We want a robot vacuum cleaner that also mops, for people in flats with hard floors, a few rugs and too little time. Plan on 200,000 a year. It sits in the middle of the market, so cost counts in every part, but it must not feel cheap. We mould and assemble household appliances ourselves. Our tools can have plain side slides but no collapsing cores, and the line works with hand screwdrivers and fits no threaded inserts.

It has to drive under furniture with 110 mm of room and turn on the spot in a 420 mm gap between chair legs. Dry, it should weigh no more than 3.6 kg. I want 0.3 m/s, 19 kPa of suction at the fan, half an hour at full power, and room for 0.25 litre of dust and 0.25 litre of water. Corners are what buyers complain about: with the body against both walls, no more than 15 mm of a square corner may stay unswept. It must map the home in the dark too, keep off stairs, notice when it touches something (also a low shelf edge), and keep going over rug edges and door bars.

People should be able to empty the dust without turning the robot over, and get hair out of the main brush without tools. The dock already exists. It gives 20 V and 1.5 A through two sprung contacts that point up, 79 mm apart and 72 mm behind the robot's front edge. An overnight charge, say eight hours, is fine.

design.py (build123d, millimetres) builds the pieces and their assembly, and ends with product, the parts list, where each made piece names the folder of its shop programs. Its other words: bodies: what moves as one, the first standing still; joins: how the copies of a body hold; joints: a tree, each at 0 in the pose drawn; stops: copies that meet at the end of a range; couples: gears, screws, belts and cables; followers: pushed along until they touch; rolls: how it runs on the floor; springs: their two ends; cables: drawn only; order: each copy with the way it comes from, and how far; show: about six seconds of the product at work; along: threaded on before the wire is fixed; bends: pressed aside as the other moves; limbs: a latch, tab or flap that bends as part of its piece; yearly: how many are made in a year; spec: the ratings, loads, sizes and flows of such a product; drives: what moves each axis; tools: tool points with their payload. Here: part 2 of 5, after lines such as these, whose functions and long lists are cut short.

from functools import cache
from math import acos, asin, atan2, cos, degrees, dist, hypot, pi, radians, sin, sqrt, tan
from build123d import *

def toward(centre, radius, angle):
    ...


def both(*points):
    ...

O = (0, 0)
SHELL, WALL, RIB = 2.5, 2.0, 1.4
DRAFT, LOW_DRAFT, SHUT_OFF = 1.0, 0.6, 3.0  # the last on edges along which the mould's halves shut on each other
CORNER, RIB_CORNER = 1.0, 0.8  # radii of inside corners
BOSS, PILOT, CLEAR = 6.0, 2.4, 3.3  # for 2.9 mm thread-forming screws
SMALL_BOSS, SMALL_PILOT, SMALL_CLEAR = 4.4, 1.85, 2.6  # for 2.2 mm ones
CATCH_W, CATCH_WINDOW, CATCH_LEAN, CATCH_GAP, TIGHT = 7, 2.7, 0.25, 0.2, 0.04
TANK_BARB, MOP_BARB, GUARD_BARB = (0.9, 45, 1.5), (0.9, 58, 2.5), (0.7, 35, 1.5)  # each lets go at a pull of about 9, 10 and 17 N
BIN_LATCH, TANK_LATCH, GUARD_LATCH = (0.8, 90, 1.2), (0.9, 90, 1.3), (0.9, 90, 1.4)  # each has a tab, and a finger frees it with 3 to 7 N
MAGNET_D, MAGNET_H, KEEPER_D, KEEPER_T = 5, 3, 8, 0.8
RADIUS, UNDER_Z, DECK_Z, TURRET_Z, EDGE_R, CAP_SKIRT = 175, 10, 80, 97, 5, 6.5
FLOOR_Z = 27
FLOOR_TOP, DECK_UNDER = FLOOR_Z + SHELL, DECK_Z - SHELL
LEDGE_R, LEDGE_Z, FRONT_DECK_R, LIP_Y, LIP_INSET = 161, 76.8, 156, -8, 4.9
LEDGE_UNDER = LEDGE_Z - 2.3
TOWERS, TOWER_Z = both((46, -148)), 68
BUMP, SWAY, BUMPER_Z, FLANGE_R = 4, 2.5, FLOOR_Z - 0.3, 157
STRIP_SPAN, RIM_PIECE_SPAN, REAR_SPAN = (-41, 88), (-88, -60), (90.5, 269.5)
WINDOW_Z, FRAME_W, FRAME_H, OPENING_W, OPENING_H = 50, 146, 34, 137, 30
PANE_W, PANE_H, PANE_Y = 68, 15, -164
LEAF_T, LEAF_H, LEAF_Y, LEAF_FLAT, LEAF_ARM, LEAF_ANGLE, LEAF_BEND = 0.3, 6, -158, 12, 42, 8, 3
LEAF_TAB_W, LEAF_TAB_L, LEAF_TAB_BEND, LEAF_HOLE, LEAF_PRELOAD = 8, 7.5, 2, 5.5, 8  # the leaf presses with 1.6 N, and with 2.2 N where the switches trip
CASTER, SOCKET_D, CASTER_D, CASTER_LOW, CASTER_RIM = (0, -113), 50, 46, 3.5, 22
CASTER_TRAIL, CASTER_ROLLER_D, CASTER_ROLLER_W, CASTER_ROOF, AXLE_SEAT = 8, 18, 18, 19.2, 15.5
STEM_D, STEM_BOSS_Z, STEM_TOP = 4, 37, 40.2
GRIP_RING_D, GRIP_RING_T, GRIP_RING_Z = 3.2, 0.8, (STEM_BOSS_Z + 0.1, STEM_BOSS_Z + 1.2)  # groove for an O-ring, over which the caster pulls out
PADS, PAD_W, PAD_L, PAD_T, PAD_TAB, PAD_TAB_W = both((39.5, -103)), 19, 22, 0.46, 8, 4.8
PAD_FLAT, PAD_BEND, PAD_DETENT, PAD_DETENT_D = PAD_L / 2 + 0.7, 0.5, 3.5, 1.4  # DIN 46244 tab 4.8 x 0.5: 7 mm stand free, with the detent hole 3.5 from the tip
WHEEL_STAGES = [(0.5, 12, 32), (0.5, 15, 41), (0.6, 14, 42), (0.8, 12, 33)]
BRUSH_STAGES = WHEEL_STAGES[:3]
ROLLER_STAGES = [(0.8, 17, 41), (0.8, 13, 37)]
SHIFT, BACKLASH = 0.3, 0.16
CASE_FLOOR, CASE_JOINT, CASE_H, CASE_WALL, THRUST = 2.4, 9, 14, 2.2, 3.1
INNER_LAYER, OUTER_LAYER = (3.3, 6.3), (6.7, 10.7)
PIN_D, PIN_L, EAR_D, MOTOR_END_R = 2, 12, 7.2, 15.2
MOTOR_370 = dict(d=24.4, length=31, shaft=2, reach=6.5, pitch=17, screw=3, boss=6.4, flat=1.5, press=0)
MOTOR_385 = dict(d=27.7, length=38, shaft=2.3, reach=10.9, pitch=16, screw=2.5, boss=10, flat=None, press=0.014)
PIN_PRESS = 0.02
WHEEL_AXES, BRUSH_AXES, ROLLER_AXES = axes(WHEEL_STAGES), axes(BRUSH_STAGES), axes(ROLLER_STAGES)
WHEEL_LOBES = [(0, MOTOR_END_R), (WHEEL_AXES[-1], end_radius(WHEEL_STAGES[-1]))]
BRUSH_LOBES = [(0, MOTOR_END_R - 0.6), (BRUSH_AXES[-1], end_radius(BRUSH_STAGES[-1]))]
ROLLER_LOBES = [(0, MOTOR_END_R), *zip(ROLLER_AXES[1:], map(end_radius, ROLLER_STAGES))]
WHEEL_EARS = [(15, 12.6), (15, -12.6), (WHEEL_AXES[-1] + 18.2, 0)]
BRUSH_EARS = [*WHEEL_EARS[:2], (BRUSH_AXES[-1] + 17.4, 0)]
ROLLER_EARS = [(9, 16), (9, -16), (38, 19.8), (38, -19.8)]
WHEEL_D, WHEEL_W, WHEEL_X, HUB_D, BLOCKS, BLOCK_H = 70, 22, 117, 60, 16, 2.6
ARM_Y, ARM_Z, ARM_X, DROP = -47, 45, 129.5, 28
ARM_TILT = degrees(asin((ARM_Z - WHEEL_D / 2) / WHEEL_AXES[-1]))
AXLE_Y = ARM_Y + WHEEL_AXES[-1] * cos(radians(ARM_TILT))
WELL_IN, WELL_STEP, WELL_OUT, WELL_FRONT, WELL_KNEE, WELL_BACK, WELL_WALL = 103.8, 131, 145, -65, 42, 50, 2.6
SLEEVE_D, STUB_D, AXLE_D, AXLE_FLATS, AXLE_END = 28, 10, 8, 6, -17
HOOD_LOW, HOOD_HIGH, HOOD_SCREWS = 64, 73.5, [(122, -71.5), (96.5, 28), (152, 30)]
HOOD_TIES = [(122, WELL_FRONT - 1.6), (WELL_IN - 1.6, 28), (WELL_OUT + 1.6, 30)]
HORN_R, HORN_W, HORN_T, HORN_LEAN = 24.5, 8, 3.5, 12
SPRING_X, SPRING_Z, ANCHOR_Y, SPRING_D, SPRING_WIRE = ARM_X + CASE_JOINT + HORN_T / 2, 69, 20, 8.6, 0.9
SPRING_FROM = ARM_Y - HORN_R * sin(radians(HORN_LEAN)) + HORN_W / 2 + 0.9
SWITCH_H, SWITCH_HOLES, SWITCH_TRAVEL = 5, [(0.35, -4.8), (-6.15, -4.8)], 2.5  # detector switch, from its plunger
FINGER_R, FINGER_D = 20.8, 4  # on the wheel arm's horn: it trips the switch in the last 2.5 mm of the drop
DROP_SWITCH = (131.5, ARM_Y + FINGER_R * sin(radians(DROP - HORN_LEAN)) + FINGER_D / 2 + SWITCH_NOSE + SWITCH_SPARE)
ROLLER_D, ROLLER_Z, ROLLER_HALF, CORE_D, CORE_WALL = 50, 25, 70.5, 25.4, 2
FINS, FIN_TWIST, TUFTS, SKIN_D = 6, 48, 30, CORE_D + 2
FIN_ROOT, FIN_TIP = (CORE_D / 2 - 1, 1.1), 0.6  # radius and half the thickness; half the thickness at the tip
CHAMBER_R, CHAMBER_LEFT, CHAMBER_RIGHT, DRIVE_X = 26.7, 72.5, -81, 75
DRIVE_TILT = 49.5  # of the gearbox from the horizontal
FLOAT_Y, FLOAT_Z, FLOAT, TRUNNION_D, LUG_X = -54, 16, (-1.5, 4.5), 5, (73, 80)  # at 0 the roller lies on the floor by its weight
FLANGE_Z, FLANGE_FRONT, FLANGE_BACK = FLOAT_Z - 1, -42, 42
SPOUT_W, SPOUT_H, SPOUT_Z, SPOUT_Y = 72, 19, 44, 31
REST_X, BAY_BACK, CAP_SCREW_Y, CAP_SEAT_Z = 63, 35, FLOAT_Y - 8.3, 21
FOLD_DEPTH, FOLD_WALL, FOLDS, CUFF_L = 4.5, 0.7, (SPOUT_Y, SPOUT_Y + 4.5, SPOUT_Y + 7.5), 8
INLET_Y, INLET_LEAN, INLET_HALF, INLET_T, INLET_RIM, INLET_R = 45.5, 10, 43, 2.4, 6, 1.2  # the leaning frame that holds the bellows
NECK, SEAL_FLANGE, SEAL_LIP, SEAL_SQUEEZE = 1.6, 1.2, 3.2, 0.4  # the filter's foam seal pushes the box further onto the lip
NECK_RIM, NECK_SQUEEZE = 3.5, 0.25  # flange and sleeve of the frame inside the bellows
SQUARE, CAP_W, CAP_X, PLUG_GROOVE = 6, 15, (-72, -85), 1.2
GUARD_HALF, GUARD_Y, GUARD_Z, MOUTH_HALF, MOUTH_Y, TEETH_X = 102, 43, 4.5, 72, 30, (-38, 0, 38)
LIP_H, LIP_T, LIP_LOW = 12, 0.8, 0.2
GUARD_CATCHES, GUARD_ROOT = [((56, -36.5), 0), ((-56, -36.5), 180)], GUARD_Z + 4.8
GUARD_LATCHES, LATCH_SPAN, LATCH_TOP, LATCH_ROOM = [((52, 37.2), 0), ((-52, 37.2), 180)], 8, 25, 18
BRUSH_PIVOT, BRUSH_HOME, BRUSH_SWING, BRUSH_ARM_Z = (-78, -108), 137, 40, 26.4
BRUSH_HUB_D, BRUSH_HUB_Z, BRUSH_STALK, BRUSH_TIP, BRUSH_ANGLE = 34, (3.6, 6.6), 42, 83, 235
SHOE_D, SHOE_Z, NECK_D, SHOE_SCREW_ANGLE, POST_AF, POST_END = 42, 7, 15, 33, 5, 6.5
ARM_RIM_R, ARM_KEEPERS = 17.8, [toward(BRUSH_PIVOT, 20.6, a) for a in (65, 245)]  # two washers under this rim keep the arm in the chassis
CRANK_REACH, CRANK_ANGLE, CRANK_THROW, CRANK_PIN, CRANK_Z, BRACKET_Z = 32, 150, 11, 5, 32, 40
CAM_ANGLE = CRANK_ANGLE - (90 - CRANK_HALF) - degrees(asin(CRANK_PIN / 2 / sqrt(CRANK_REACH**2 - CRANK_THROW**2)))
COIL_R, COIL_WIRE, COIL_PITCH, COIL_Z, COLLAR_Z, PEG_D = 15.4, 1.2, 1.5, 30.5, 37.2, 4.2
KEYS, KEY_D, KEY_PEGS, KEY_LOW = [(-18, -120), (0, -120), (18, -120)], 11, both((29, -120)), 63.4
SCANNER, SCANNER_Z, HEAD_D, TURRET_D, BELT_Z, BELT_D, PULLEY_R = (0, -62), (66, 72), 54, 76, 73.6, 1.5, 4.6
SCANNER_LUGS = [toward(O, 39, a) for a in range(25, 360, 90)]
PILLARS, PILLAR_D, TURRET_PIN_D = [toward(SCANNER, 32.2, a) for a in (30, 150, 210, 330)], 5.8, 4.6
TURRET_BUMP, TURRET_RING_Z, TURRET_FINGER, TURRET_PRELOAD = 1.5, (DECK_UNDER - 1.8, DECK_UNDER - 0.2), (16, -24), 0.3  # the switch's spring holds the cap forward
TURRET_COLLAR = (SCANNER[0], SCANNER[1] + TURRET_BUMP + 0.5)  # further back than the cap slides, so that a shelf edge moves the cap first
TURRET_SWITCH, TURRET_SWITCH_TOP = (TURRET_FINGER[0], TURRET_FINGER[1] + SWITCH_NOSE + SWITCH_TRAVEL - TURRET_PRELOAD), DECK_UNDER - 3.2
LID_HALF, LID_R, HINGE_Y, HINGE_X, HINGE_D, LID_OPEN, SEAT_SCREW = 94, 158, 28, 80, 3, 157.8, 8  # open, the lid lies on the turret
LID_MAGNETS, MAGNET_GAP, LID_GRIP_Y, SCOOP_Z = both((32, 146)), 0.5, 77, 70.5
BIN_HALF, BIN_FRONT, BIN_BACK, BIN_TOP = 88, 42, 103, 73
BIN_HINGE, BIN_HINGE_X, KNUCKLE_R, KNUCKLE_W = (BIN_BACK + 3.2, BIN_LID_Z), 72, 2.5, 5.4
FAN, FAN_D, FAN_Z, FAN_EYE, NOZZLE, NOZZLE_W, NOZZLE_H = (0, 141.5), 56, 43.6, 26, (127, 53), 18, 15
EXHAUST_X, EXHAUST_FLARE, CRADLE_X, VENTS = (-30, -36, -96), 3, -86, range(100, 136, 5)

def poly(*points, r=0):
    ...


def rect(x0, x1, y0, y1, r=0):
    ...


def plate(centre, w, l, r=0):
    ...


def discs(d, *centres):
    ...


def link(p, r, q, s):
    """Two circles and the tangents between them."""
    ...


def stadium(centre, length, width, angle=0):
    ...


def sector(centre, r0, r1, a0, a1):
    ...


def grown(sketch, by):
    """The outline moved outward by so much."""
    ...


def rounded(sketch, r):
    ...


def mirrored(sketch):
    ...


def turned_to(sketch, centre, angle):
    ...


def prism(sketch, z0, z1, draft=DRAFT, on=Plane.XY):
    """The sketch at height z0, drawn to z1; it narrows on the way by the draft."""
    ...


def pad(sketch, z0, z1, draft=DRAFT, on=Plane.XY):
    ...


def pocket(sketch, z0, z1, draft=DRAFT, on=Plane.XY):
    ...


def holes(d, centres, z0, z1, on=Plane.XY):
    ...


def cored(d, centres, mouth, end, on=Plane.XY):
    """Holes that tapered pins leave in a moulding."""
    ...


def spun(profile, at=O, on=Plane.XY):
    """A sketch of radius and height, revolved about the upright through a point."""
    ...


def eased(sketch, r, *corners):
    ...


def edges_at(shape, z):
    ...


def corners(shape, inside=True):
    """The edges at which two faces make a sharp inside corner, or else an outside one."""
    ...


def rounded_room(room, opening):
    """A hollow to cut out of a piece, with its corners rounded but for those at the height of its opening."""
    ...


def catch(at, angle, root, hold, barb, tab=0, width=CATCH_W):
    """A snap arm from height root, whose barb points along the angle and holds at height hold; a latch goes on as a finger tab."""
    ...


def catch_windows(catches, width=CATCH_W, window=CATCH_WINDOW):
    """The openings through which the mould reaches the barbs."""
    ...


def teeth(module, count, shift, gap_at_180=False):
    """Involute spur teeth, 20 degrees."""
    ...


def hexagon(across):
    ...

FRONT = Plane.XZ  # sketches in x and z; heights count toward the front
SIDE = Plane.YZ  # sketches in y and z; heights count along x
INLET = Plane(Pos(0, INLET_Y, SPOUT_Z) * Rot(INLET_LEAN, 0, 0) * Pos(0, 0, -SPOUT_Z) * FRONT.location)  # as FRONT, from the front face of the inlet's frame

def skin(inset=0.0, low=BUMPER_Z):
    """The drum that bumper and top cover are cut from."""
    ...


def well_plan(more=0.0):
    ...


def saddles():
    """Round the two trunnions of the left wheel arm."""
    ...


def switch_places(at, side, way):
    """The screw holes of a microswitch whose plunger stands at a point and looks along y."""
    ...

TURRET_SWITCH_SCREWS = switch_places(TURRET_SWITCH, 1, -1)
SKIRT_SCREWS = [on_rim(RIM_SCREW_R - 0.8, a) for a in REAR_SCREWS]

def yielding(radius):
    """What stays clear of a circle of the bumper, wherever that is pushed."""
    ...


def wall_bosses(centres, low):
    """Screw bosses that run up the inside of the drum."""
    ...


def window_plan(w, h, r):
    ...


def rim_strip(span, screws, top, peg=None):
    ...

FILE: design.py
def make_rear_rim():
    return rim_strip(REAR_SPAN, SKIRT_SCREWS, FLOOR_Z)


def funnel(more=0.0):
    """The recess in front of the pane."""
    rows = ((177, PANE_W + 11, PANE_H + 11.5), (1.2 - PANE_Y, PANE_W, PANE_H))
    return Solid.make_loft([(FRONT.offset(y) * window_plan(w + 2 * more, h + 2 * more, 5 + more)).face().outer_wire() for y, w, h in rows], ruled=True)


def scoop(side, more=0.0):
    """One of the two recesses beside the pane."""
    rows = (((41.5 - more, -174), (66 + more, -164), 13.3 + more), ((43.5 - more, -162 + more), (58 + more, -156.5 + more), 8.5 + more))
    return Solid.make_loft([Wire.make_polygon([(side * x, y, WINDOW_Z + s * h) for (x, y), s in ((p, -1), (q, -1), (q, 1), (p, 1))]) for p, q, h in rows], ruled=True)


def make_window_frame():
    spigot = prism(window_plan(OPENING_W - 0.3, OPENING_H - 0.3, 5), 176, 140, DRAFT, FRONT) & skin(-0.6)
    with BuildPart() as frame:
        add((skin(-1.2) - skin(0.0, 20)) & prism(window_plan(FRAME_W, FRAME_H, 7), 150, 180, 0, FRONT))
        add(spigot - skin(1.0, 20))
        for back in (scoop(1, 1.5), scoop(-1, 1.5), funnel(1.6), prism(window_plan(PANE_W + 7.2, PANE_H + 7.2, 4.5), 7.5 - PANE_Y, -PANE_Y - 1.6, LOW_DRAFT, FRONT)):
            add(back & spigot)
        add([scoop(1), scoop(-1), funnel()], mode=Mode.SUBTRACT)
        pocket(window_plan(PANE_W, PANE_H, 5), 150, -PANE_Y + 1.2, 0, FRONT)
        pocket(window_plan(PANE_W + 4.3, PANE_H + 4.3, 3), 150, -PANE_Y, 0, FRONT)
    return frame.part


def make_window_pane():
    with BuildPart() as pane:
        pad(plate(O, PANE_W + 3.2, PANE_H + 4, 3), 0, 1.5)
    return pane.part


def lid_plan(more=0.0):
    return rounded(rect(-LID_HALF - more, LID_HALF + more, HINGE_Y - more, 200) & discs(2 * (LID_R + more)), 6 + more)


def lid_recess(more=0.0):
    return rounded(rect(-LID_HALF - 0.5 - more, LID_HALF + 0.5 + more, HINGE_Y - 5.2 - more, 200) & discs(2 * (LID_R + 0.5 + more)), 0.6 + more)


def hinge_ramp(more, top):
    """The slope in front of the hinge that the open lid lies over, and the groove that its edge swings in."""
    low = DECK_UNDER - SHELL - 0.2 - more
    foot, back = HINGE_Y - 1.1 - more / 5, HINGE_Y + 0.4 + more
    return poly((back, top), (back, low), (foot, low), (foot + (top - low) / tan(radians(LID_OPEN)), top))


SEAT_SCREWS = both((HINGE_X + SEAT_SCREW, HINGE_Y))
SCANNER_SCREWS = [(SCANNER[0] + x, SCANNER[1] + y) for x, y in SCANNER_LUGS]


def lip_side(front, back, lean):
    low = FLOOR_TOP + 0.3
    return poly((front, low), (back, low), (back + 0.6, DECK_Z), (front + (DECK_Z - low) * tan(radians(lean)), DECK_Z))


def make_top_cover():
    deck, scoops = yielding(FRONT_DECK_R), mirrored(rect(LID_HALF - 0.6, LID_HALF + 22, LID_GRIP_Y - 15, LID_GRIP_Y + 15, 5))
    with BuildPart() as cover:
        add(skin(0.0, FLOOR_Z))
        add(skin(SHELL, BUMPER_Z - 1), mode=Mode.SUBTRACT)
        add(prism(rect(-190, 190, 0.2, 190), FLOOR_Z, DECK_Z + 1, LOW_DRAFT), mode=Mode.INTERSECT)
        # front deck, and the ledge that the bumper's flange slides on
        pad(discs(2 * LEDGE_R) & rect(-190, 190, -190, 2), LEDGE_UNDER, DECK_UNDER - 0.3, 0)
        pad(deck & rect(-190, 190, -190, 2), LEDGE_UNDER, DECK_Z, LOW_DRAFT)
        pocket(yielding(FRONT_DECK_R - SHELL) & rect(-190, 190, -190, 3), LEDGE_UNDER, DECK_UNDER)
        # recess of the lid, with the dust box's opening, rests and hinge slots
        pad(lid_recess(2.3) & rect(-190, 190, HINGE_Y, 190), DECK_UNDER, LEDGE_UNDER, 0)
        pad(hinge_ramp(WALL, DECK_UNDER), -LID_HALF - 2.8, LID_HALF + 2.8, 0, SIDE)
        pad(grown(scoops, WALL + 0.1), DECK_UNDER, SCOOP_Z - WALL)
        pocket(lid_recess(), DECK_Z, LEDGE_Z, 0)
        pocket(scoops, DECK_Z, SCOOP_Z)
        pocket(hinge_ramp(0, DECK_Z), -HINGE_X - 0.3, HINGE_X + 0.3, 0, SIDE)
        pocket(hinge_ramp(0, DECK_Z) & rect(0, HINGE_Y, LEDGE_Z, DECK_Z), -LID_HALF - 0.5, LID_HALF + 0.5, 0, SIDE)
        pocket(rect(-BIN_HALF - 0.6, BIN_HALF + 0.6, BIN_FRONT - 3.6, BIN_HINGE[0] + 5, 4), LEDGE_UNDER, LEDGE_Z, 0)
        pad(discs(KEEPER_D + 3, *LID_MAGNETS), LEDGE_Z, DECK_UNDER, 0)
        pad(discs(MAGNET_D + 3, *LID_MAGNETS), LEDGE_UNDER, LEDGE_UNDER - 1.5, 0)
        holes(MAGNET_D + 0.1, LID_MAGNETS, DECK_UNDER - MAGNET_H - MAGNET_GAP, DECK_UNDER)
        pocket(mirrored(rect(HINGE_X - 9, HINGE_X + 4, HINGE_Y - 2.9, HINGE_Y + 3.2)), LEDGE_UNDER - 2, LEDGE_Z, 0)
        pad(discs(SMALL_BOSS + 0.4, *SEAT_SCREWS), LEDGE_UNDER, LEDGE_UNDER - 3.5)
        cored(SMALL_PILOT, SEAT_SCREWS, LEDGE_Z, LEDGE_UNDER - 4)
        # turret, scanner and keys
        pad(discs(TURRET_D, TURRET_COLLAR) - discs(TURRET_D - 3, TURRET_COLLAR), DECK_Z, DECK_Z + 3)
        holes(HEAD_D + 2, [SCANNER], DECK_UNDER, DECK_Z)
        pocket(Sketch() + [stadium((x, y + TURRET_BUMP / 2), TURRET_PIN_D + TURRET_BUMP, TURRET_PIN_D + 0.3, 90) for x, y in PILLARS], DECK_UNDER, DECK_Z, 0)
        pad(discs(SMALL_BOSS + 0.4, *TURRET_SWITCH_SCREWS), DECK_UNDER, TURRET_SWITCH_TOP)
        cored(SMALL_PILOT, TURRET_SWITCH_SCREWS, TURRET_SWITCH_TOP, DECK_Z - 0.9)
        holes(KEY_D + 0.6, KEYS, DECK_UNDER, DECK_Z)
        pad(discs(3, *KEY_PEGS), DECK_UNDER, DECK_UNDER - 3, 0)
        pad(discs(BOSS, *SCANNER_SCREWS), DECK_UNDER, SCANNER_Z[1])
        cored(PILOT, SCANNER_SCREWS, SCANNER_Z[1], DECK_Z - 1)
        pad(discs(BOSS, *TOWERS), LEDGE_UNDER, TOWER_Z)
        cored(PILOT, TOWERS, TOWER_Z, LEDGE_UNDER + 1.4)
        pad(mirrored(rect(51.3, 52.8, -135, -58.5) + rect(92, 93.5, -112, 8)), DECK_UNDER, DECK_UNDER - 2.8)
        # wall: lips behind the bumper's ends, screw bosses, slots for the exhaust and the speaker
        for side in (1, -1):
            inward = Pos(-side * SWAY, 0, 0)
            for outside, front, lean in ((inward * skin(SHELL + 0.7), LIP_Y, SHUT_OFF), (skin(SHELL - 1), 0, LOW_DRAFT)):
                add((outside - inward * skin(LIP_INSET, BUMPER_Z - 1)) & prism(lip_side(front, 3, lean), side * (FRONT_DECK_R - SWAY - 1), side * 190, 0, SIDE))
        add(wall_bosses(SKIRT_SCREWS, FLOOR_TOP))
        cored(SMALL_PILOT, SKIRT_SCREWS, FLOOR_TOP, FLOOR_TOP + 6)
        for side in (1, -1):
            pocket(Sketch() + [stadium((y, NOZZLE[1]), 24, 2.4, 90) for y in VENTS], side * 180, side * 100, 0, SIDE)
    return cover.part


def make_lid():
    with BuildPart() as lid:
        pad(lid_plan() + mirrored(plate((LID_HALF, LID_GRIP_Y), 10, 20, 3)) - mirrored(rect(HINGE_X, 100, HINGE_Y - 12, HINGE_Y + 7, 2.5)), DECK_UNDER, DECK_Z, 1.5)
        holes(KEEPER_D + 0.2, LID_MAGNETS, DECK_UNDER, DECK_UNDER + KEEPER_T)
        for side in (1, -1):
            pad(discs(2 * SHELL - 0.1, (HINGE_Y, DECK_UNDER)), side * (HINGE_X - 8), side * HINGE_X, 0, SIDE)
            pad(discs(HINGE_D, (HINGE_Y, DECK_UNDER)), side * HINGE_X, side * (HINGE_X + 3.5), 0, SIDE)
    return lid.part


def make_hinge_seat():  # along the hinge's axis, the screw lies toward +x
    with BuildPart() as seat:
        pad(plate(O, 5.6, 5.2, 1.2), 0.3, 3.7, 0, SIDE)
        pad(rect(0.3, SEAT_SCREW + 3, -4.5, 4.5), LEDGE_Z - DECK_UNDER, LEDGE_Z - DECK_UNDER + 1.4, 0)
        holes(HINGE_D + 0.2, [O], 0, 4.4, SIDE)
        holes(SMALL_CLEAR, [(SEAT_SCREW, 0)], -2, 2)
    return seat.part


def make_turret_cap():
    r, low = TURRET_D / 2, TURRET_Z - CAP_SKIRT
    pillars = [(x - SCANNER[0], y - SCANNER[1]) for x, y in PILLARS]
    with BuildPart() as cap:
        add(spun(eased(poly((0, low), (r, low), (r - 0.2, TURRET_Z), (0, TURRET_Z)), 3, (r, TURRET_Z))))
        add(spun(eased(poly((0, low), (r - WALL, low), (r - WALL - 0.2, TURRET_Z - WALL), (0, TURRET_Z - WALL)), 1, (r, TURRET_Z))), mode=Mode.SUBTRACT)
        pad(discs(PILLAR_D, *pillars), DECK_Z, TURRET_Z - WALL, -LOW_DRAFT)
        cored(SMALL_PILOT, pillars, DECK_Z, TURRET_Z - 4)
    return cap.part


def make_turret_ring():
    """Screwed to the cap from under the deck; a knock on the cap slides it back, and its finger presses the switch."""
    (low, top), (x, y) = TURRET_RING_Z, TURRET_FINGER
    with BuildPart() as ring:
        pad(discs(68, SCANNER) + discs(PILLAR_D + 0.4, *PILLARS) + rect(x - 3, x + 3, y - 10, y) - discs(HEAD_D + 2 * TURRET_BUMP + 0.6, SCANNER), low, top, 0)
        pad(discs(TURRET_PIN_D, *PILLARS), top, DECK_Z, 0)
        pad(rect(x - 3, x + 3, y - WALL, y), low, TURRET_SWITCH_TOP - SWITCH_H + 1, LOW_DRAFT)
        holes(SMALL_CLEAR, PILLARS, low, DECK_Z)
    return ring.part


def make_keypad():
    low = DECK_UNDER - 1.5
    with BuildPart() as keypad:
        pad(plate(KEYS[1], 66, 17, 4), low, DECK_UNDER, 0)
        pad(discs(KEY_D, *KEYS), DECK_UNDER, DECK_Z + 0.4, 3)
        fillet(keypad.edges().group_by(Axis.Z)[-1], 0.8)
        pad(discs(4.6, *KEYS), low, KEY_LOW, 2)
        holes(2.6, KEY_PEGS, low, DECK_UNDER)
    return keypad.part


def bent_strip(flat, bend_r, angle, leg, t):
    """The edge of a strip on y = 0 whose two ends are bent toward +y."""
    centre, shapes = (flat, t + bend_r), Sketch()
    shapes += [rect(0, flat, 0, t), sector(centre, bend_r, bend_r + t, -90, angle - 90), turned_to(rect(0, leg, 0, t), toward(centre, bend_r + t, angle - 90), angle)]
    return mirrored(shapes)


def make_bumper_spring():
    with BuildPart() as spring:
        pad(bent_strip(LEAF_FLAT, LEAF_BEND, LEAF_ANGLE, LEAF_ARM, LEAF_T), 0, LEAF_H, 0)
        seat, centre = LEAF_H + LEAF_TAB_BEND, (-LEAF_TAB_BEND, LEAF_H)
        tab = sector(centre, LEAF_TAB_BEND, LEAF_TAB_BEND + LEAF_T, 0, 90) + rect(centre[0] - LEAF_TAB_L, centre[0], seat, seat + LEAF_T)
        pad(tab, -LEAF_TAB_W / 2, LEAF_TAB_W / 2, 0, SIDE)
        holes(CLEAR, [(0, -LEAF_HOLE)], seat, seat + LEAF_T)
    return spring.part


def make_charging_pad():  # the flag receptacle of its lead latches on the rear tab
    with BuildPart() as contact:
        pad(plate(O, PAD_W, PAD_L, 3), 0, PAD_T, 0)
        pad(bent_strip(PAD_FLAT, PAD_BEND, 90, PAD_TAB, PAD_T), -PAD_TAB_W / 2, PAD_TAB_W / 2, 0, SIDE)
        holes(PAD_DETENT_D, [(0, PAD_T + PAD_BEND + PAD_TAB - PAD_DETENT)], -PAD_L, PAD_L, FRONT)
    return contact.part


# ---------------------------------------------------------------- gearboxes and gears


def gearbox_plan(lobes):
    return Sketch() + [link((x, 0), r, (u, 0), s) for (x, r), (u, s) in zip(lobes, lobes[1:])]


def gearbox_shapes(lobes, ears):
    """Outline, lap and room of a gearbox."""
    inset = lambda by: gearbox_plan([(x, r - by) for x, r in lobes])
    return inset(0) + discs(EAR_D, *ears), inset, inset(CASE_WALL) - discs(EAR_D - 0.4, *ears)


def gear_case(lobes, ears, pins, motor):
    """The half that carries the motor, with the lip of the lapped joint."""
    outline, inset, room = gearbox_shapes(lobes, ears)
    pad(outline, CASE_JOINT, 0)
    pad(inset(1.2), CASE_JOINT, CASE_JOINT + 1, 0)
    hollow = prism(room, CASE_JOINT + 1, CASE_FLOOR)
    add(hollow.fillet(CORNER, edges_at(hollow, CASE_FLOOR)), mode=Mode.SUBTRACT)
    pad(discs(4.6, *pins), CASE_FLOOR, THRUST, 0)
    holes(PIN_D - PIN_PRESS, pins, (CASE_H - PIN_L) / 2, THRUST)
    cored(SMALL_PILOT, ears, CASE_JOINT + 1, 1.4)
    holes(motor["boss"] + 0.1, [O], 0, CASE_FLOOR)
    holes(motor["screw"] + 0.4, [(0, s * motor["pitch"] / 2) for s in (1, -1)], 0, CASE_FLOOR)


def gear_cover(lobes, ears, pins):
    outline, inset, room = gearbox_shapes(lobes, ears)
    pad(outline, CASE_JOINT, CASE_H)
    pocket(inset(1.1), CASE_JOINT, CASE_JOINT + 1, 0)
    pocket(room, CASE_JOINT + 1, CASE_H - CASE_FLOOR, 0)
    pad(discs(4.6, *pins), CASE_H - CASE_FLOOR, CASE_H - THRUST, 0)
    holes(PIN_D + 0.06, pins, CASE_H - THRUST, CASE_H - 0.9)
    cored(SMALL_CLEAR, ears, CASE_H, CASE_JOINT)
    cored(4.6, ears, CASE_H, CASE_H - 2)


def bearing_seat(x, outer, bore):
    """Takes a ball bearing 5 wide from the gears' side."""
    pad(discs(outer + 4.2, (x, 0)), 0, CASE_FLOOR - 6.2)
    holes(outer - TIGHT, [(x, 0)], CASE_FLOOR - 5, CASE_FLOOR)
    pocket(discs(outer - TIGHT, (x, 0)), CASE_FLOOR - 2.2, CASE_FLOOR, -4)
    cored(bore, [(x, 0)], CASE_FLOOR, CASE_FLOOR - 7)


def plain_seat(x, d):
    pad(discs(d + 3.4, (x, 0)), CASE_H - CASE_FLOOR, CASE_H - THRUST, 0)
    holes(d + 0.2, [(x, 0)], CASE_H - THRUST, CASE_H - 0.9)


def pin_places(xs):
    return [(x, 0) for x in xs[1:-1]]


def gear_wheel(stage, layer, hub, open_to):
    """A wheel whose web is thinned from one side."""
    module, _, count = stage
    pad(teeth(module, count, -SHIFT, True), *layer, 0)
    web = layer[0] + 2.2 if open_to > 0 else layer[1] - 2.2
    pocket(discs(module * (count - 8)) - discs(hub), web, layer[open_to > 0], 0)


def compound_gear(driven, driving, wheel_layer):
    pinion_layer = (wheel_layer[1], OUTER_LAYER[1]) if wheel_layer == INNER_LAYER else (INNER_LAYER[0], wheel_layer[0])
    with BuildPart() as gear:
        gear_wheel(driven, wheel_layer, 5, -1 if wheel_layer == INNER_LAYER else 1)
        pad(teeth(driving[0], driving[1], SHIFT), *pinion_layer, 0)
        holes(PIN_D + 0.12, [O], 0, CASE_H)
    return gear.part


def make_first_gear():
    return compound_gear(*WHEEL_STAGES[0:2], INNER_LAYER)


def make_second_gear():
    return compound_gear(*WHEEL_STAGES[1:3], OUTER_LAYER)


def make_third_gear():
    return compound_gear(*WHEEL_STAGES[2:4], INNER_LAYER)


def make_roller_gear():
    return compound_gear(*ROLLER_STAGES, OUTER_LAYER)


def shaft_end(motor, more=0.0):
    """The section of a motor's shaft where the pinion sits: round, or with a flat."""
    d = motor["shaft"]
    return discs(d + more) & rect(-d, d, -d, motor["flat"] - d / 2 + more / 2) if motor["flat"] else discs(d + more)


def pinion(stage, layer, bore):
    with BuildPart() as gear:
        pad(teeth(stage[0], stage[1], SHIFT), *layer, 0)
        pocket(bore, 0, CASE_H, 0)
    return gear.part


def make_motor_pinion():
    return pinion(WHEEL_STAGES[0], INNER_LAYER, shaft_end(MOTOR_370, -TIGHT))


def make_roller_pinion():
    return pinion(ROLLER_STAGES[0], OUTER_LAYER, shaft_end(MOTOR_385))


def axle_flats(more=0.0):
    return discs(AXLE_D - 0.2 + more) & plate(O, AXLE_FLATS + more, 12)


def make_wheel_axle_gear():
    with BuildPart() as gear:
        gear_wheel(WHEEL_STAGES[-1], OUTER_LAYER, 7, 1)
        pad(discs(5), OUTER_LAYER[1], CASE_H - 1.2)
        pad(discs(9.2), CASE_FLOOR, OUTER_LAYER[0], -LOW_DRAFT)  # shoulder that keeps the bearing in its seat
        pad(discs(AXLE_D + TIGHT), CASE_FLOOR, CASE_FLOOR - 2.8, 0)
        pad(discs(AXLE_D + TIGHT), CASE_FLOOR - 2.8, CASE_FLOOR - 8)
        pad(axle_flats(), CASE_FLOOR - 8, AXLE_END, LOW_DRAFT)
        cored(PILOT, [O], AXLE_END, AXLE_END + 9)
        cored(2.8, [O], CASE_H, AXLE_END + 11)
    return gear.part

def make_brush_output_gear():
    end = BRUSH_ARM_Z - POST_END
    with BuildPart() as gear:
        gear_wheel(BRUSH_STAGES[-1], INNER_LAYER, 6.4, -1)
        pad(discs(4), INNER_LAYER[0], 1.2, 0)
        pad(discs(7.4), CASE_H - CASE_FLOOR - 0.2, INNER_LAYER[1], -LOW_DRAFT)
        pad(discs(6), CASE_H - CASE_FLOOR - 0.2, end - 3.8, LOW_DRAFT)
        pad(turned_to(hexagon(POST_AF), O, BRUSH_HOME - BRUSH_ANGLE), end - 3.8, end, LOW_DRAFT)
        cored(SMALL_PILOT, [O], end, end - 9)
        cored(2, [O], 0, end - 10.5)
    return gear.part


def make_roller_output_gear():
    with BuildPart() as gear:
        gear_wheel(ROLLER_STAGES[-1], INNER_LAYER, 8, 1)
        pad(discs(4), CASE_H - 1.2, INNER_LAYER[1], -LOW_DRAFT)
        pad(discs(14.5), INNER_LAYER[0], CASE_FLOOR, 0)
        pad(discs(12 + TIGHT), CASE_FLOOR, CASE_FLOOR - 2.8, 0)
        pad(discs(12 + TIGHT), CASE_FLOOR - 2.8, CASE_FLOOR - 6, 2)
        pocket(plate(O, SQUARE + 0.26, SQUARE + 0.26), CASE_FLOOR - 6, INNER_LAYER[0] + 0.3, LOW_DRAFT)
        pocket(plate(O, SQUARE + 1.6, SQUARE + 1.6), CASE_FLOOR - 6, CASE_FLOOR - 5, 40)  # lead-in
    return gear.part


# ---------------------------------------------------------------- drive wheels


def make_wheel_gear_case():
    shoulder = WELL_IN + 0.3 - ARM_X
    with BuildPart() as case:
        gear_case(WHEEL_LOBES, WHEEL_EARS, pin_places(WHEEL_AXES), MOTOR_370)
        bearing_seat(WHEEL_AXES[-1], 16, 13.5)
        pad(discs(2 * MOTOR_END_R - 0.4), 0, shoulder, LOW_DRAFT)
        pad(discs(SLEEVE_D), shoulder, shoulder - 4, LOW_DRAFT)
        pocket(discs(MOTOR_370["d"] + 0.9), shoulder - 4, 0, LOW_DRAFT)
    return case.part


def make_left_gear_cover():
    tip = toward(O, HORN_R, 90 + ARM_TILT + HORN_LEAN)
    with BuildPart() as cover:
        gear_cover(WHEEL_LOBES, WHEEL_EARS, pin_places(WHEEL_AXES))
        plain_seat(WHEEL_AXES[-1], 5)
        pad(link(O, HORN_W / 2, tip, HORN_W / 2) - discs(2 * MOTOR_END_R - 1.6), CASE_JOINT, CASE_JOINT + HORN_T, LOW_DRAFT)
        cored(3, [tip], CASE_H, CASE_JOINT)
        pad(discs(FINGER_D, toward(O, FINGER_R, 90 + ARM_TILT + HORN_LEAN)), CASE_JOINT, DROP_SWITCH[0] - 1.5 - ARM_X, LOW_DRAFT)
        pad(discs(STUB_D + 3), CASE_H, WELL_OUT - 0.3 - ARM_X)
        pad(discs(STUB_D), WELL_OUT - 0.3 - ARM_X, WELL_OUT + 3.5 - ARM_X, LOW_DRAFT)
        pocket(discs(STUB_D - 3.6), WELL_OUT + 3.5 - ARM_X, CASE_H - 0.4)
    return cover.part


def make_right_gear_cover():
    return make_left_gear_cover().mirror(Plane.XZ)


DROP_SWITCH_SCREWS = switch_places(DROP_SWITCH, 1, -1)


def hood_body(inset=0.0):
    """The hood as a solid; with an inset, the room inside it. Its corners are rounded about the same centres inside and outside."""
    plan = well_plan(WELL_WALL - 0.3 - inset)
    with BuildPart() as body:
        pad(plan, ARM_Z, HOOD_LOW - inset, LOW_DRAFT)
        pad(plan & rect(0, WELL_STEP + WELL_WALL - 0.3 - inset, -28 + inset, 100), ARM_Z, HOOD_HIGH - inset, LOW_DRAFT)
        fillet(corners(body.part), CORNER + inset)
        fillet(corners(body.part, inside=False) - edges_at(body, ARM_Z), CORNER + WALL - inset)
    return body.part


def make_left_wheel_hood():
    swung = radians(DROP - HORN_LEAN)
    slot_end = ARM_Y + (HOOD_LOW - ARM_Z) * tan(swung) + HORN_W / 2 / cos(swung)
    with BuildPart() as hood:
        add(hood_body())
        pad(Sketch() + [link(at, 3.6, inner, 3.6) for at, inner in zip(HOOD_SCREWS, HOOD_TIES)], ARM_Z, ARM_Z + 2.5)
        add(hood_body(WALL), mode=Mode.SUBTRACT)
        add(saddles(), mode=Mode.SUBTRACT)
        holes(CLEAR, HOOD_SCREWS, ARM_Z, ARM_Z + 3)
        # the horn's slot ends the drop; the rib takes the robot's weight
        pocket(rect(SPRING_X - 2.3, SPRING_X + 2.3, ARM_Y - 10, slot_end) + rect(DROP_SWITCH[0] - 2.3, SPRING_X, ARM_Y - 7.2, slot_end), HOOD_LOW - WALL, HOOD_LOW, 0)
        arm = prism(turned_to(gearbox_plan(WHEEL_LOBES), (ARM_Y, ARM_Z), -ARM_TILT), WELL_STEP, WELL_OUT + 2, 0, SIDE)
        add(prism(rect(WELL_STEP + 2, WELL_OUT + 1, AXLE_Y - 1.1, AXLE_Y + 1.1), HOOD_LOW - WALL / 2, ARM_Z + 2) - arm)
        pad(rect(SPRING_X - 1.5, SPRING_X + 1.5, ANCHOR_Y, ANCHOR_Y + 14), HOOD_LOW, SPRING_Z + 4)
        holes(3, [(ANCHOR_Y + 4, SPRING_Z)], SPRING_X - 2, SPRING_X + 2, SIDE)
        pad(discs(SMALL_BOSS + 0.4, *DROP_SWITCH_SCREWS), HOOD_LOW - WALL, HOOD_LOW - 4.7)
        cored(SMALL_PILOT, DROP_SWITCH_SCREWS, HOOD_LOW, HOOD_LOW - 5)
    return hood.part


def make_right_wheel_hood():
    return make_left_wheel_hood().mirror(Plane.YZ)


def make_wheel_hub():
    """About its middle plane, open toward the gear case at +z."""
    half, seat = WHEEL_W / 2, AXLE_END + ARM_X - WHEEL_X
    with BuildPart() as hub:
        pad(discs(HUB_D), -half, half, -LOW_DRAFT)
        pocket(discs(HUB_D - 2 * WALL + 0.4), half, WALL - half, LOW_DRAFT)
        pad(discs(12.6), WALL - half, seat + 11)
        for angle in range(0, 180, 60):
            pad(turned_to(plate(O, HUB_D - 2.5, 1.7), O, angle), WALL - half, 1, LOW_DRAFT)
        fillet(corners(hub.part) - edges_at(hub, 1) - edges_at(hub, WALL - half), 1.5 * CORNER)
        fillet(edges_at(hub, WALL - half), CORNER)
        pocket(axle_flats(0.1), seat + 11, seat, LOW_DRAFT)
        pocket(discs(7.6), -half, seat - 2.5)
        holes(CLEAR, [O], -half, seat)
    return hub.part


def make_tyre():
    half, r, step = WHEEL_W / 2, WHEEL_D / 2, 360 / BLOCKS
    with BuildPart() as tyre:
        for row, side in enumerate((1, -1)):
            blocks = [sector(O, r - BLOCK_H - 1, r, step * (k + row / 2 - 0.33), step * (k + row / 2 + 0.33)) for k in range(BLOCKS)]
            pad(discs(WHEEL_D - 2 * BLOCK_H) + blocks, 0, side * half)
        pocket(discs(HUB_D), -half, half, -LOW_DRAFT)
    return tyre.part


def make_wheel_spring():
    with BuildPart() as spring:
        pad(discs(SPRING_D) - discs(SPRING_D - 2 * SPRING_WIRE), 0, ANCHOR_Y - SPRING_FROM, 0)
    return spring.part


# ---------------------------------------------------------------- caster


def caster_dome(inset):
    r, waist, top = CASTER_D / 2 - inset, 16, CASTER_RIM + inset
    arc = Edge.make_ellipse(r, waist - CASTER_LOW - inset, start_angle=270, end_angle=360).moved(Location((0, waist)))
    corners = [(r, waist), (r + (top - waist) * tan(radians(DRAFT)), top), (0, top), (0, CASTER_LOW + inset)]
    return spun(Sketch() + Face(Wire([arc, *(Edge.make_line(p, q) for p, q in zip(corners, corners[1:]))]))).rotate(Axis.Z, -90)


def caster_axle_hole(side, reach):
    """The axle's press seat, and the wider way to it."""
    axle = (CASTER_TRAIL, CASTER_ROLLER_D / 2)
    return prism(discs(2.95, axle), side * CASTER_ROLLER_W / 2, side * AXLE_SEAT, 0, SIDE) + prism(discs(3.2, axle), side * AXLE_SEAT, side * reach, -LOW_DRAFT, SIDE)


def make_caster_body():
    axle = (CASTER_TRAIL, CASTER_ROLLER_D / 2)
    arch = rect(-CASTER_ROLLER_W / 2 - 0.6, CASTER_ROLLER_W / 2 + 0.6, -4.2, CASTER_TRAIL + CASTER_ROLLER_D / 2 + 0.9, 2.5)
    with BuildPart() as body:
        add(caster_dome(0))
        add(caster_dome(WALL), mode=Mode.SUBTRACT)
        add((prism(grown(arch, WALL), 0, CASTER_ROOF + WALL, LOW_DRAFT) + prism(plate((0, CASTER_TRAIL), 44, 6), 0, axle[1] + 3)) & caster_dome(1))
        pad(discs(8.4), CASTER_ROOF + WALL, FLOOR_Z)
        add(rounded_room(prism(arch, 0, CASTER_ROOF, LOW_DRAFT), 0), mode=Mode.SUBTRACT)
        holes(STEM_D - TIGHT, [O], CASTER_ROOF, FLOOR_Z)
        add([caster_axle_hole(side, 25) for side in (1, -1)], mode=Mode.SUBTRACT)
    return body.part


def make_caster_roller():
    r, half = CASTER_ROLLER_D / 2, CASTER_ROLLER_W / 2
    crown = Edge.make_three_point_arc((r - 1.8, -half), (r, 0), (r - 1.8, half))
    corners = [(r - 1.8, half), (5.4, half), (5.2, 1), (3.4, 1), (3.2, half), (1.7, half)]
    corners += [(1.58, 0), *((x, -y) for x, y in corners[::-1])]
    with BuildPart() as roller:
        add(spun(Sketch() + Face(Wire([crown, *(Edge.make_line(p, q) for p, q in zip(corners, corners[1:]))]))))
    return roller.part


def stem_profile():
    r = STEM_D / 2
    return [(0, CASTER_ROOF - 1.3), (3.3, CASTER_ROOF - 1.3), (3.3, CASTER_ROOF), (r, CASTER_ROOF), (r, STEM_TOP - 0.4), (r - 0.4, STEM_TOP), (0, STEM_TOP)]


def make_caster_stem():
    with BuildPart() as stem:
        add(spun(poly(*stem_profile())))
        pocket(discs(6) - discs(GRIP_RING_D), *GRIP_RING_Z, 0)
    return stem.part


# ---------------------------------------------------------------- roller

ROLLER_MOTOR = toward((0, ROLLER_Z), ROLLER_AXES[-1], 180 - DRIVE_TILT)
ROLLER_BOX = Plane((DRIVE_X, *ROLLER_MOTOR), x_dir=(0, cos(radians(DRIVE_TILT)), -sin(radians(DRIVE_TILT))), z_dir=(1, 0, 0))
ROLLER_MOUNTS = [(25, 23.5), (25, -23.5)]
HOUSING_SCREWS = [(p.Y, p.Z) for p in (ROLLER_BOX.from_local_coords(at) for at in ROLLER_MOUNTS)]


def hood_section(r, low):
    lean = (ROLLER_Z - low) * tan(radians(DRAFT))
    corners = [(-r, ROLLER_Z), (-r - lean, low), (r + lean, low), (r, ROLLER_Z)]
    return Sketch() + Face(Wire([Edge.make_three_point_arc(corners[-1], (0, ROLLER_Z + r), corners[0]), *(Edge.make_line(p, q) for p, q in zip(corners, corners[1:]))]))


def spout(more=0.0):
    return plate((0, SPOUT_Z), SPOUT_W + 2 * more, SPOUT_H + 2 * more, 4 + more)


def float_meets(y, z, angle):
    """The height that a point of the housing at y must have, to come to height z when the housing has swung so far."""
    return FLOAT_Z + (z - FLOAT_Z - (y - FLOAT_Y) * sin(radians(angle))) / cos(radians(angle))


def chamber():
    low = FLANGE_Z - 1
    return rounded_room(prism(hood_section(CHAMBER_R, low), -100, 100, 0, SIDE) & prism(rect(CHAMBER_RIGHT, CHAMBER_LEFT + 0.4, -50, 50), low, 60, LOW_DRAFT), low)


def cap_gusset():
    """Stiffens the wall round the end cap's slot; its face leans, for the mould's halves to shut on."""
    return prism(rect(CHAMBER_RIGHT - 3.3, CHAMBER_RIGHT + 3, -CAP_W / 2 - 3.5, CAP_W / 2 + 3.5), FLANGE_Z, ROLLER_Z + CAP_W, SHUT_OFF)


def make_roller_housing():
    top, rest = FLANGE_Z + WALL, float_meets(BAY_BACK + 2.6, FLOOR_TOP, FLOAT[0])
    with BuildPart() as housing:
        add(prism(hood_section(CHAMBER_R + WALL, FLANGE_Z), -100, 100, 0, SIDE) & prism(rect(CHAMBER_RIGHT - 2.4, 100, -50, 50), FLANGE_Z, 60, LOW_DRAFT))
        pad(rect(CHAMBER_RIGHT - 4, 105, FLANGE_FRONT, FLANGE_BACK, 3), FLANGE_Z, top, 0)
        fillet(corners(housing.part).filter_by(Axis.X), CORNER)
        add(cap_gusset())
        pad(spout(), -SPOUT_Y, 0, -LOW_DRAFT, FRONT)
        # bosses of the gearbox; stops above and below the chassis floor
        for y, z in HOUSING_SCREWS:
            pad(link((y, z), BOSS / 2, (y, z - 7), BOSS / 2 + 0.1) - rect(-50, 50, 0, top - 1), DRIVE_X - 9, DRIVE_X, 0, SIDE)
        pocket(rect(DRIVE_X, 110, -50, 50), 0, 70, 0)
        pad(mirrored(rect(REST_X - 4, REST_X + 4, CHAMBER_R - 2, BAY_BACK + 2.6)), rest, rest + 2.4, 0)
        pad(mirrored(rect(REST_X + 5.5, REST_X + 7.5, FLANGE_BACK - 6, FLANGE_BACK - 1)), top, float_meets(FLANGE_BACK - 1, FLOOR_Z, FLOAT[1]), 0)
        # lugs with the trunnions
        pad(mirrored(poly((LUG_X[0], FLOAT_Y - 3), (LUG_X[1], FLOAT_Y - 3), (LUG_X[1], FLANGE_FRONT + 4), (DRIVE_X, FLANGE_FRONT + 9), (LUG_X[0] - 10, FLANGE_FRONT + 9), (LUG_X[0] - 10, FLANGE_FRONT), (LUG_X[0], FLANGE_FRONT))), FLANGE_Z, top, 0)
        for side in (1, -1):
            pad(discs(TRUNNION_D, (FLOAT_Y, FLOAT_Z)), side * LUG_X[0], side * (LUG_X[1] + 4), 0, SIDE)
            pad(poly((FLOAT_Y, top), (-CHAMBER_R - 1, top), (-CHAMBER_R - 1, top + 6), (FLOAT_Y, top + 1.4)), side * LUG_X[0], side * DRIVE_X, 0, SIDE)
        add(chamber(), mode=Mode.SUBTRACT)
        pocket(spout(-1.9), -SPOUT_Y, 0, LOW_DRAFT, FRONT)
        cored(PILOT, HOUSING_SCREWS, DRIVE_X, DRIVE_X - 8, SIDE)
        # slots for the gearbox's bearing seat and for the end cap
        pocket(hood_section(12.8, FLANGE_Z - 1), CHAMBER_LEFT - 1, DRIVE_X, 0, SIDE)
        half = CAP_W / 2 + 0.1
        pocket(poly((-half - 0.3, FLANGE_Z - 1), (half + 0.3, FLANGE_Z - 1), (half, ROLLER_Z + half), (-half, ROLLER_Z + half)), CHAMBER_RIGHT - 5, CHAMBER_RIGHT + 1, 0, SIDE)
        pocket(Sketch() + [turned_to(rect(-3, 0.2, -CATCH_W / 2 - 0.3, CATCH_W / 2 + 0.3), at, angle) for at, angle in GUARD_CATCHES], FLANGE_Z, top, 0)
        (x, y), _ = GUARD_LATCHES[0]
        pocket(mirrored(rect(x - LATCH_SPAN - 1, x + CATCH_GAP, y - CATCH_W / 2 - 0.4, FLANGE_BACK + 1)), FLANGE_Z, top, 0)
    return housing.part


def make_trunnion_cap():  # from the middle of the bearing
    """The lower half of a bearing of the roller housing."""
    half, low, tab = TRUNNION_D / 2 + 0.15, UNDER_Z + WALL + 0.05, CAP_SEAT_Z - WALL
    side = poly((FLOAT_Y - 4.9, low), (FLOAT_Y + 2.3, low), (FLOAT_Y + 2.3, FLOAT_Z - half), (FLOAT_Y - half, FLOAT_Z - half), (FLOAT_Y - half - 0.1, CAP_SEAT_Z), (FLOAT_Y - 5.05, CAP_SEAT_Z))
    with BuildPart() as cap:
        add(prism(side, -3, 3, 0, SIDE) & prism(plate((0, FLOAT_Y), 3, 20), CAP_SEAT_Z, low, SHUT_OFF))
        pad(rect(-2.8, 2.8, CAP_SCREW_Y - 2.8, FLOAT_Y - 4, 1), tab, CAP_SEAT_Z, 0)
        holes(SMALL_CLEAR, [(0, CAP_SCREW_Y)], tab, CAP_SEAT_Z)
    return cap.part


def make_roller_gear_case():
    with BuildPart() as case:
        pad(discs(9.2, *ROLLER_MOUNTS), CASE_JOINT, 0)
        gear_case(ROLLER_LOBES, ROLLER_EARS, pin_places(ROLLER_AXES), MOTOR_385)
        bearing_seat(ROLLER_AXES[-1], 21, 18)
        cored(6.2, ROLLER_MOUNTS, CASE_JOINT, CASE_FLOOR)
        cored(CLEAR, ROLLER_MOUNTS, CASE_JOINT, 0)
    return case.part


def make_roller_gear_cover():
    with BuildPart() as cover:
        gear_cover(ROLLER_LOBES, ROLLER_EARS, pin_places(ROLLER_AXES))
        plain_seat(ROLLER_AXES[-1], 4)
    return cover.part


def make_roller_core():
    with BuildPart() as core:
        pad(discs(CORE_D) - discs(CORE_D - 2 * CORE_WALL), 2 - ROLLER_HALF, ROLLER_HALF - 2, 0)
    return core.part


def chevron(section):
    """A section swept along the roller, twisting one way to the middle and back."""
    half = Solid.extrude_linear_with_rotation(section.face(), (0, 0, 0), (0, 0, ROLLER_HALF - 2), FIN_TWIST)
    return half.fuse(half.mirror(Plane.XY))


def make_roller_fins():
    fin = chevron(poly((FIN_ROOT[0], -FIN_ROOT[1]), (ROLLER_D / 2, -FIN_TIP), (ROLLER_D / 2, FIN_TIP), FIN_ROOT))
    with BuildPart() as fins:
        with PolarLocations(0, FINS):
            add(fin)
        pad(discs(SKIN_D), 2 - ROLLER_HALF, ROLLER_HALF - 2, 0)
        holes(CORE_D, [O], -ROLLER_HALF, ROLLER_HALF)
    return fins.part


def make_bristle_row():
    reach = ROLLER_HALF - 5.5
    with BuildPart() as row:
        add(chevron(sector(O, SKIN_D / 2, SKIN_D / 2 + 1.2, -22, 22)) & prism(discs(60), -reach, reach, 0))
        tuft = Solid.make_cone(0.9, 2, ROLLER_D / 2 - SKIN_D / 2 - 0.7, Plane.YZ.offset(SKIN_D / 2 + 0.6))
        heights = [(k + 0.5) * 2 * reach / TUFTS - reach for k in range(TUFTS)]
        add([tuft.moved(Location((0, 0, z), (0, 0, FIN_TWIST * abs(z) / (ROLLER_HALF - 2)))) for z in heights])
    return row.part


def roller_plug():
    """Closes the core; its flange keeps hair off the bearing. The spigot's root is rounded in a groove, so that the core still seats on the flange."""
    spigot, groove = CORE_D / 2 - CORE_WALL - 0.03, PLUG_GROOVE / 2
    inner, end = spigot - 1.8, 7 * tan(radians(LOW_DRAFT))
    flange = rect(0, CORE_D / 2 + 2.5, -2, 0) - discs(PLUG_GROOVE, (spigot + groove, -2))
    section = flange + poly((inner - end, -2), (inner, -9), (spigot - end, -9), (spigot, -2))
    add(spun(eased(section, CORNER, (inner - end, -2))))


def make_roller_drive_plug():
    with BuildPart() as plug:
        roller_plug()
        pad(plate(O, SQUARE + 0.08, SQUARE + 0.08, 1.1), 0, 7, LOW_DRAFT)
        chamfer(plug.edges().group_by(Axis.Z)[-1], 0.9)
        cored(2.8, [O], -2, 5.2)
    return plug.part


def make_roller_end_plug():
    with BuildPart() as plug:
        roller_plug()
        pad(discs(5.6), 0, 2.5)
        pad(discs(4 + TIGHT), 2.5, 5.3, 0)
        pad(discs(4 + TIGHT), 5.3, 7, 4)
        cored(2, [O], -2, 1.5)
    return plug.part


def make_roller_end_cap():  # from the end of the roller
    start, end = (-x - ROLLER_HALF for x in CAP_X)
    with BuildPart() as cap:
        pad(discs(CORE_D + 5), start, start + 1.6, 0)
        pad(plate(O, CAP_W + 0.2, CAP_W + 0.2, 2), start + 1.6, end, LOW_DRAFT)
        holes(9 - TIGHT, [O], start, 6.5)
        pocket(discs(9 - TIGHT), 3.7, start, -4)
        cored(7.4, [O], start, 8)
        pocket(plate(O, CAP_W - 4, CAP_W - 4, 1), end, 9.5)
    return cap.part


def guard_body(inset=0.0):
    top = FLANGE_Z + bool(inset)
    side = poly((-60, top), (-60, 14.5 + inset), (-22, GUARD_Z + inset), (35, GUARD_Z + inset), (60, 13 + inset), (60, top))
    plan = rect(inset - GUARD_HALF, GUARD_HALF - inset, inset - GUARD_Y, GUARD_Y - inset, 7 - inset)
    side = eased(side, 4, (35, GUARD_Z)) if inset else side
    return prism(eased(side, 30, (-22, GUARD_Z)), -110, 110, 0, SIDE) & prism(plan, top, 0, 2)


def guard_latch_shapes():
    """A U-shaped spring from the side, its barb toward +x: the outline, and the room between its legs."""
    (depth, _, arm), low, hold, span = GUARD_LATCH, GUARD_Z - 0.5, FLANGE_Z + WALL, LATCH_SPAN
    outline = poly((-CATCH_LEAN, low), (0, hold), (depth, hold), (depth - 0.02, hold + 0.35), (-0.1, hold + 2.5), (-0.3, LATCH_TOP - 1), (-1.3, LATCH_TOP), (2.4 - span, LATCH_TOP), (1.4 - span, LATCH_TOP - 1), (-span, low + 3), (-span, low))
    room = poly((-arm - 0.1, low), (-arm - 0.4, LATCH_TOP - arm), (1.4 + arm - span, LATCH_TOP - arm), (arm - span, low + 3), (arm - span - 0.05, low))
    return outline, eased(room, 1, (0, LATCH_TOP), (-span, LATCH_TOP))


def guard_latch(at, angle):
    """Pinched inward by its tab, 3 mm, it draws its barb off the housing's flange."""
    outline, room = guard_latch_shapes()
    spring = outline - room - rect(-LATCH_SPAN - 1, -LATCH_SPAN / 2, 0, GUARD_Z + 1.6)
    return (prism(spring, -CATCH_W, CATCH_W, 0, FRONT) & prism(plate(O, 30, CATCH_W + 0.2), GUARD_Z - 0.5, LATCH_TOP + 1, SHUT_OFF)).moved(Location(at, angle))


def latch_bays():
    """Open to the rear, with room for a fingertip beside each tab, and a step that frees each latch's fixed leg."""
    (x, _), _ = GUARD_LATCHES[0]
    behind_wall = prism(rect(-GUARD_HALF, GUARD_HALF, MOUTH_Y + 2.3, 60), FLANGE_Z, 0, LOW_DRAFT)
    bay, step = (prism(rect(x - LATCH_SPAN + inner, x + LATCH_ROOM, MOUTH_Y, GUARD_Y + 3), low, FLANGE_Z, -SHUT_OFF) for inner, low in ((GUARD_LATCH[2], GUARD_Z), (-1.6, GUARD_Z + 4.2)))
    left = (bay + step) & behind_wall
    return [left, left.mirror(Plane.YZ)]


def make_guard():
    mouth = rect(-MOUTH_HALF, MOUTH_HALF, -MOUTH_Y, MOUTH_Y, 1.5)
    with BuildPart() as guard:
        add(guard_body())
        # a wall all round the chamber closes it against the housing and the gearbox
        wall = prism(rect(CHAMBER_RIGHT - 2.4, DRIVE_X - 0.1, -MOUTH_Y - 2.1, MOUTH_Y + 2.1, 2), 0, 20, LOW_DRAFT) - prism(rect(CHAMBER_RIGHT - 0.3, 4 - MOUTH_HALF, -MOUTH_Y, MOUTH_Y), 0, 20, -LOW_DRAFT)
        add([rounded_room(room, FLANGE_Z + 1) for room in (guard_body(WALL) - wall).solids()], mode=Mode.SUBTRACT)
        holes(25.6, [(0, ROLLER_Z)], MOUTH_HALF - 1, DRIVE_X, SIDE)
        # cradle of the roller's end cap, which fills the slot under it, and its end stop
        pad(rect(CHAMBER_RIGHT - 2.2, CHAMBER_RIGHT - 0.5, -CAP_W / 2, CAP_W / 2), FLANGE_Z, ROLLER_Z - CAP_W / 2 - 0.1, 0)
        pad(rect(CAP_X[1] - 2.2, CAP_X[1] - 0.2, -6, 6), GUARD_Z + 1, ROLLER_Z - 3, LOW_DRAFT)
        pocket(mouth, 0, FLANGE_Z, -LOW_DRAFT)
        pad(Sketch() + [rect(x - 4.5, x + 4.5, -MOUTH_Y - 1, -21.5, 0.8) for x in TEETH_X], 6, 8.6, 0)
        # bays of the two latches with a skid beside each, a groove between them, grooves and a shallow panel at the drive end
        add(latch_bays(), mode=Mode.SUBTRACT)
        pad(mirrored(rect(27, 37, 33.5, 39.5, 1)), GUARD_Z + 1.8, GUARD_Z - 0.3, 0)
        pocket(rect(-24, 24, 33, 34.2), GUARD_Z - 1, GUARD_Z + 0.7, 0)
        pocket(catch_windows(GUARD_CATCHES), 0, 13, 0)
        pocket(Sketch() + [rect(MOUTH_HALF + 3, GUARD_HALF - 1.5, y, y + 1.2) for y in (-4.5, -2, 0.5)] + rect(78, 87, 8, 24, 1) + rect(90.5, 91.7, -18, 33), GUARD_Z - 1, GUARD_Z + 0.5, 0)
        add([catch(at, angle, GUARD_ROOT, FLANGE_Z + WALL, GUARD_BARB) for at, angle in GUARD_CATCHES])  # they pull out once the latches are free
        add([guard_latch(at, angle) for at, angle in GUARD_LATCHES])
    return guard.part


def make_guard_lip():
    """Closes the gap to the floor behind the roller."""
    with BuildPart() as lip:
        pad(plate(O, 2 * MOUTH_HALF - 4, LIP_H, 1), 0, LIP_T, 0)
    return lip.part


def bellows_body(inset):
    """Cuff, two folds, neck and flared lip as a solid; with an inset, the air inside them."""
    first, waist, second = FOLDS
    back, hollow = INLET_T + SEAL_FLANGE, bool(inset)
    ahead = prism(rect(-60, 60, 0, 90), inset, 40, 0, INLET)
    with BuildPart() as body:
        pad(spout(0 if hollow else 1), CUFF_L - first + hollow, -first - inset, 0, FRONT)
        pad(spout(FOLD_DEPTH - inset), -first - inset, inset - waist, 0, FRONT)
        pad(spout(FOLD_WALL - inset), inset - waist, -second - inset, 0, FRONT)
        add(prism(spout(FOLD_DEPTH - inset), -second - inset, -60, 0, FRONT) & ahead)
        pad(spout(0 if hollow else NECK), inset, -back, 0, INLET)
        if not hollow:
            pad(spout(3.5), -INLET_T, -back, 0, INLET)
        pad(spout(0 if hollow else 0.8), -back, -back - SEAL_LIP, -35, INLET)
    return body.part


def make_bellows():  # 30 Shore A; suction presses its lip onto the dust box
    with BuildPart() as bellows:
        add(bellows_body(0))
        add(bellows_body(FOLD_WALL), mode=Mode.SUBTRACT)
        holes(2 * (CHAMBER_R + WALL + 0.3), [(0, ROLLER_Z)], -50, 50, SIDE)
    return bellows.part


def make_bellows_frame():  # lies in the last fold; its sleeve keeps the neck in the chassis against the suction
    front, back = FOLD_WALL + WALL, -INLET_T - SEAL_FLANGE
    with BuildPart() as frame:
        pad(spout(NECK_RIM), FOLD_WALL, front)
        pad(spout(NECK_SQUEEZE), FOLD_WALL, back)
        chamfer(edges_at(frame, back), 0.5)
        pocket(spout(-RIB), back, front, -DRAFT)
        fillet(frame.faces().sort_by(Axis.Z)[-1].edges(), RIB_CORNER)
    return frame.part


# ---------------------------------------------------------------- side brush

SHOE_SCREW = toward(O, BRUSH_AXES[-1], -SHOE_SCREW_ANGLE)


def make_brush_arm_case():
    with BuildPart() as case:
        gear_case(BRUSH_LOBES, BRUSH_EARS, pin_places(BRUSH_AXES), MOTOR_370)
        pad(discs(7.4, (BRUSH_AXES[-1], 0)), CASE_FLOOR, THRUST, 0)
        holes(4.2, [(BRUSH_AXES[-1], 0)], 1, THRUST)
        pad(discs(SLEEVE_D + 0.1), 0, -11, LOW_DRAFT)
        pocket(discs(MOTOR_370["d"] + 0.5), -11, 0, LOW_DRAFT)
        pad(turned_to(rect(18.4, 35.5, 0, 2.5), O, BRUSH_HOME - CAM_ANGLE), 0, BRUSH_ARM_Z - CRANK_Z + 0.5, LOW_DRAFT)
        pad(discs(PEG_D, BRUSH_EARS[1]), 0, -12.5, LOW_DRAFT)
        pad(sector(O, BRUSH_LOBES[0][1] - 0.8, ARM_RIM_R, 42, 318) - gearbox_plan([(x, r - 0.6) for x, r in BRUSH_LOBES]), CASE_JOINT, CASE_JOINT - 1.6, 0)
    return case.part


def make_brush_arm_cover():
    hub, shoe = (BRUSH_AXES[-1], 0), BRUSH_ARM_Z - SHOE_Z
    with BuildPart() as cover:
        pad(link(SHOE_SCREW, 3.4, (34, -8), 7) - gearbox_plan([(x, r - 0.9) for x, r in BRUSH_LOBES]), CASE_JOINT, CASE_H - 1.5)
        gear_cover(BRUSH_LOBES, BRUSH_EARS, pin_places(BRUSH_AXES))
        pad(discs(NECK_D, hub), CASE_H, shoe - 0.2, LOW_DRAFT)
        holes(9 - TIGHT, [hub], CASE_H - CASE_FLOOR, CASE_H + 1.6)
        pocket(discs(9 - TIGHT, hub), CASE_H - 1.2, CASE_H - CASE_FLOOR, -5)
        cored(7, [hub], shoe, CASE_H)
        cored(11, [hub], shoe, CASE_H + 2.6)
        pad(discs(5.4, SHOE_SCREW), CASE_H - 1.5, shoe - 2.8)
        cored(SMALL_PILOT, [SHOE_SCREW], shoe - 2.8, CASE_JOINT)
        holes(4.8, [O], CASE_H - 1.4, CASE_H)
    return cover.part
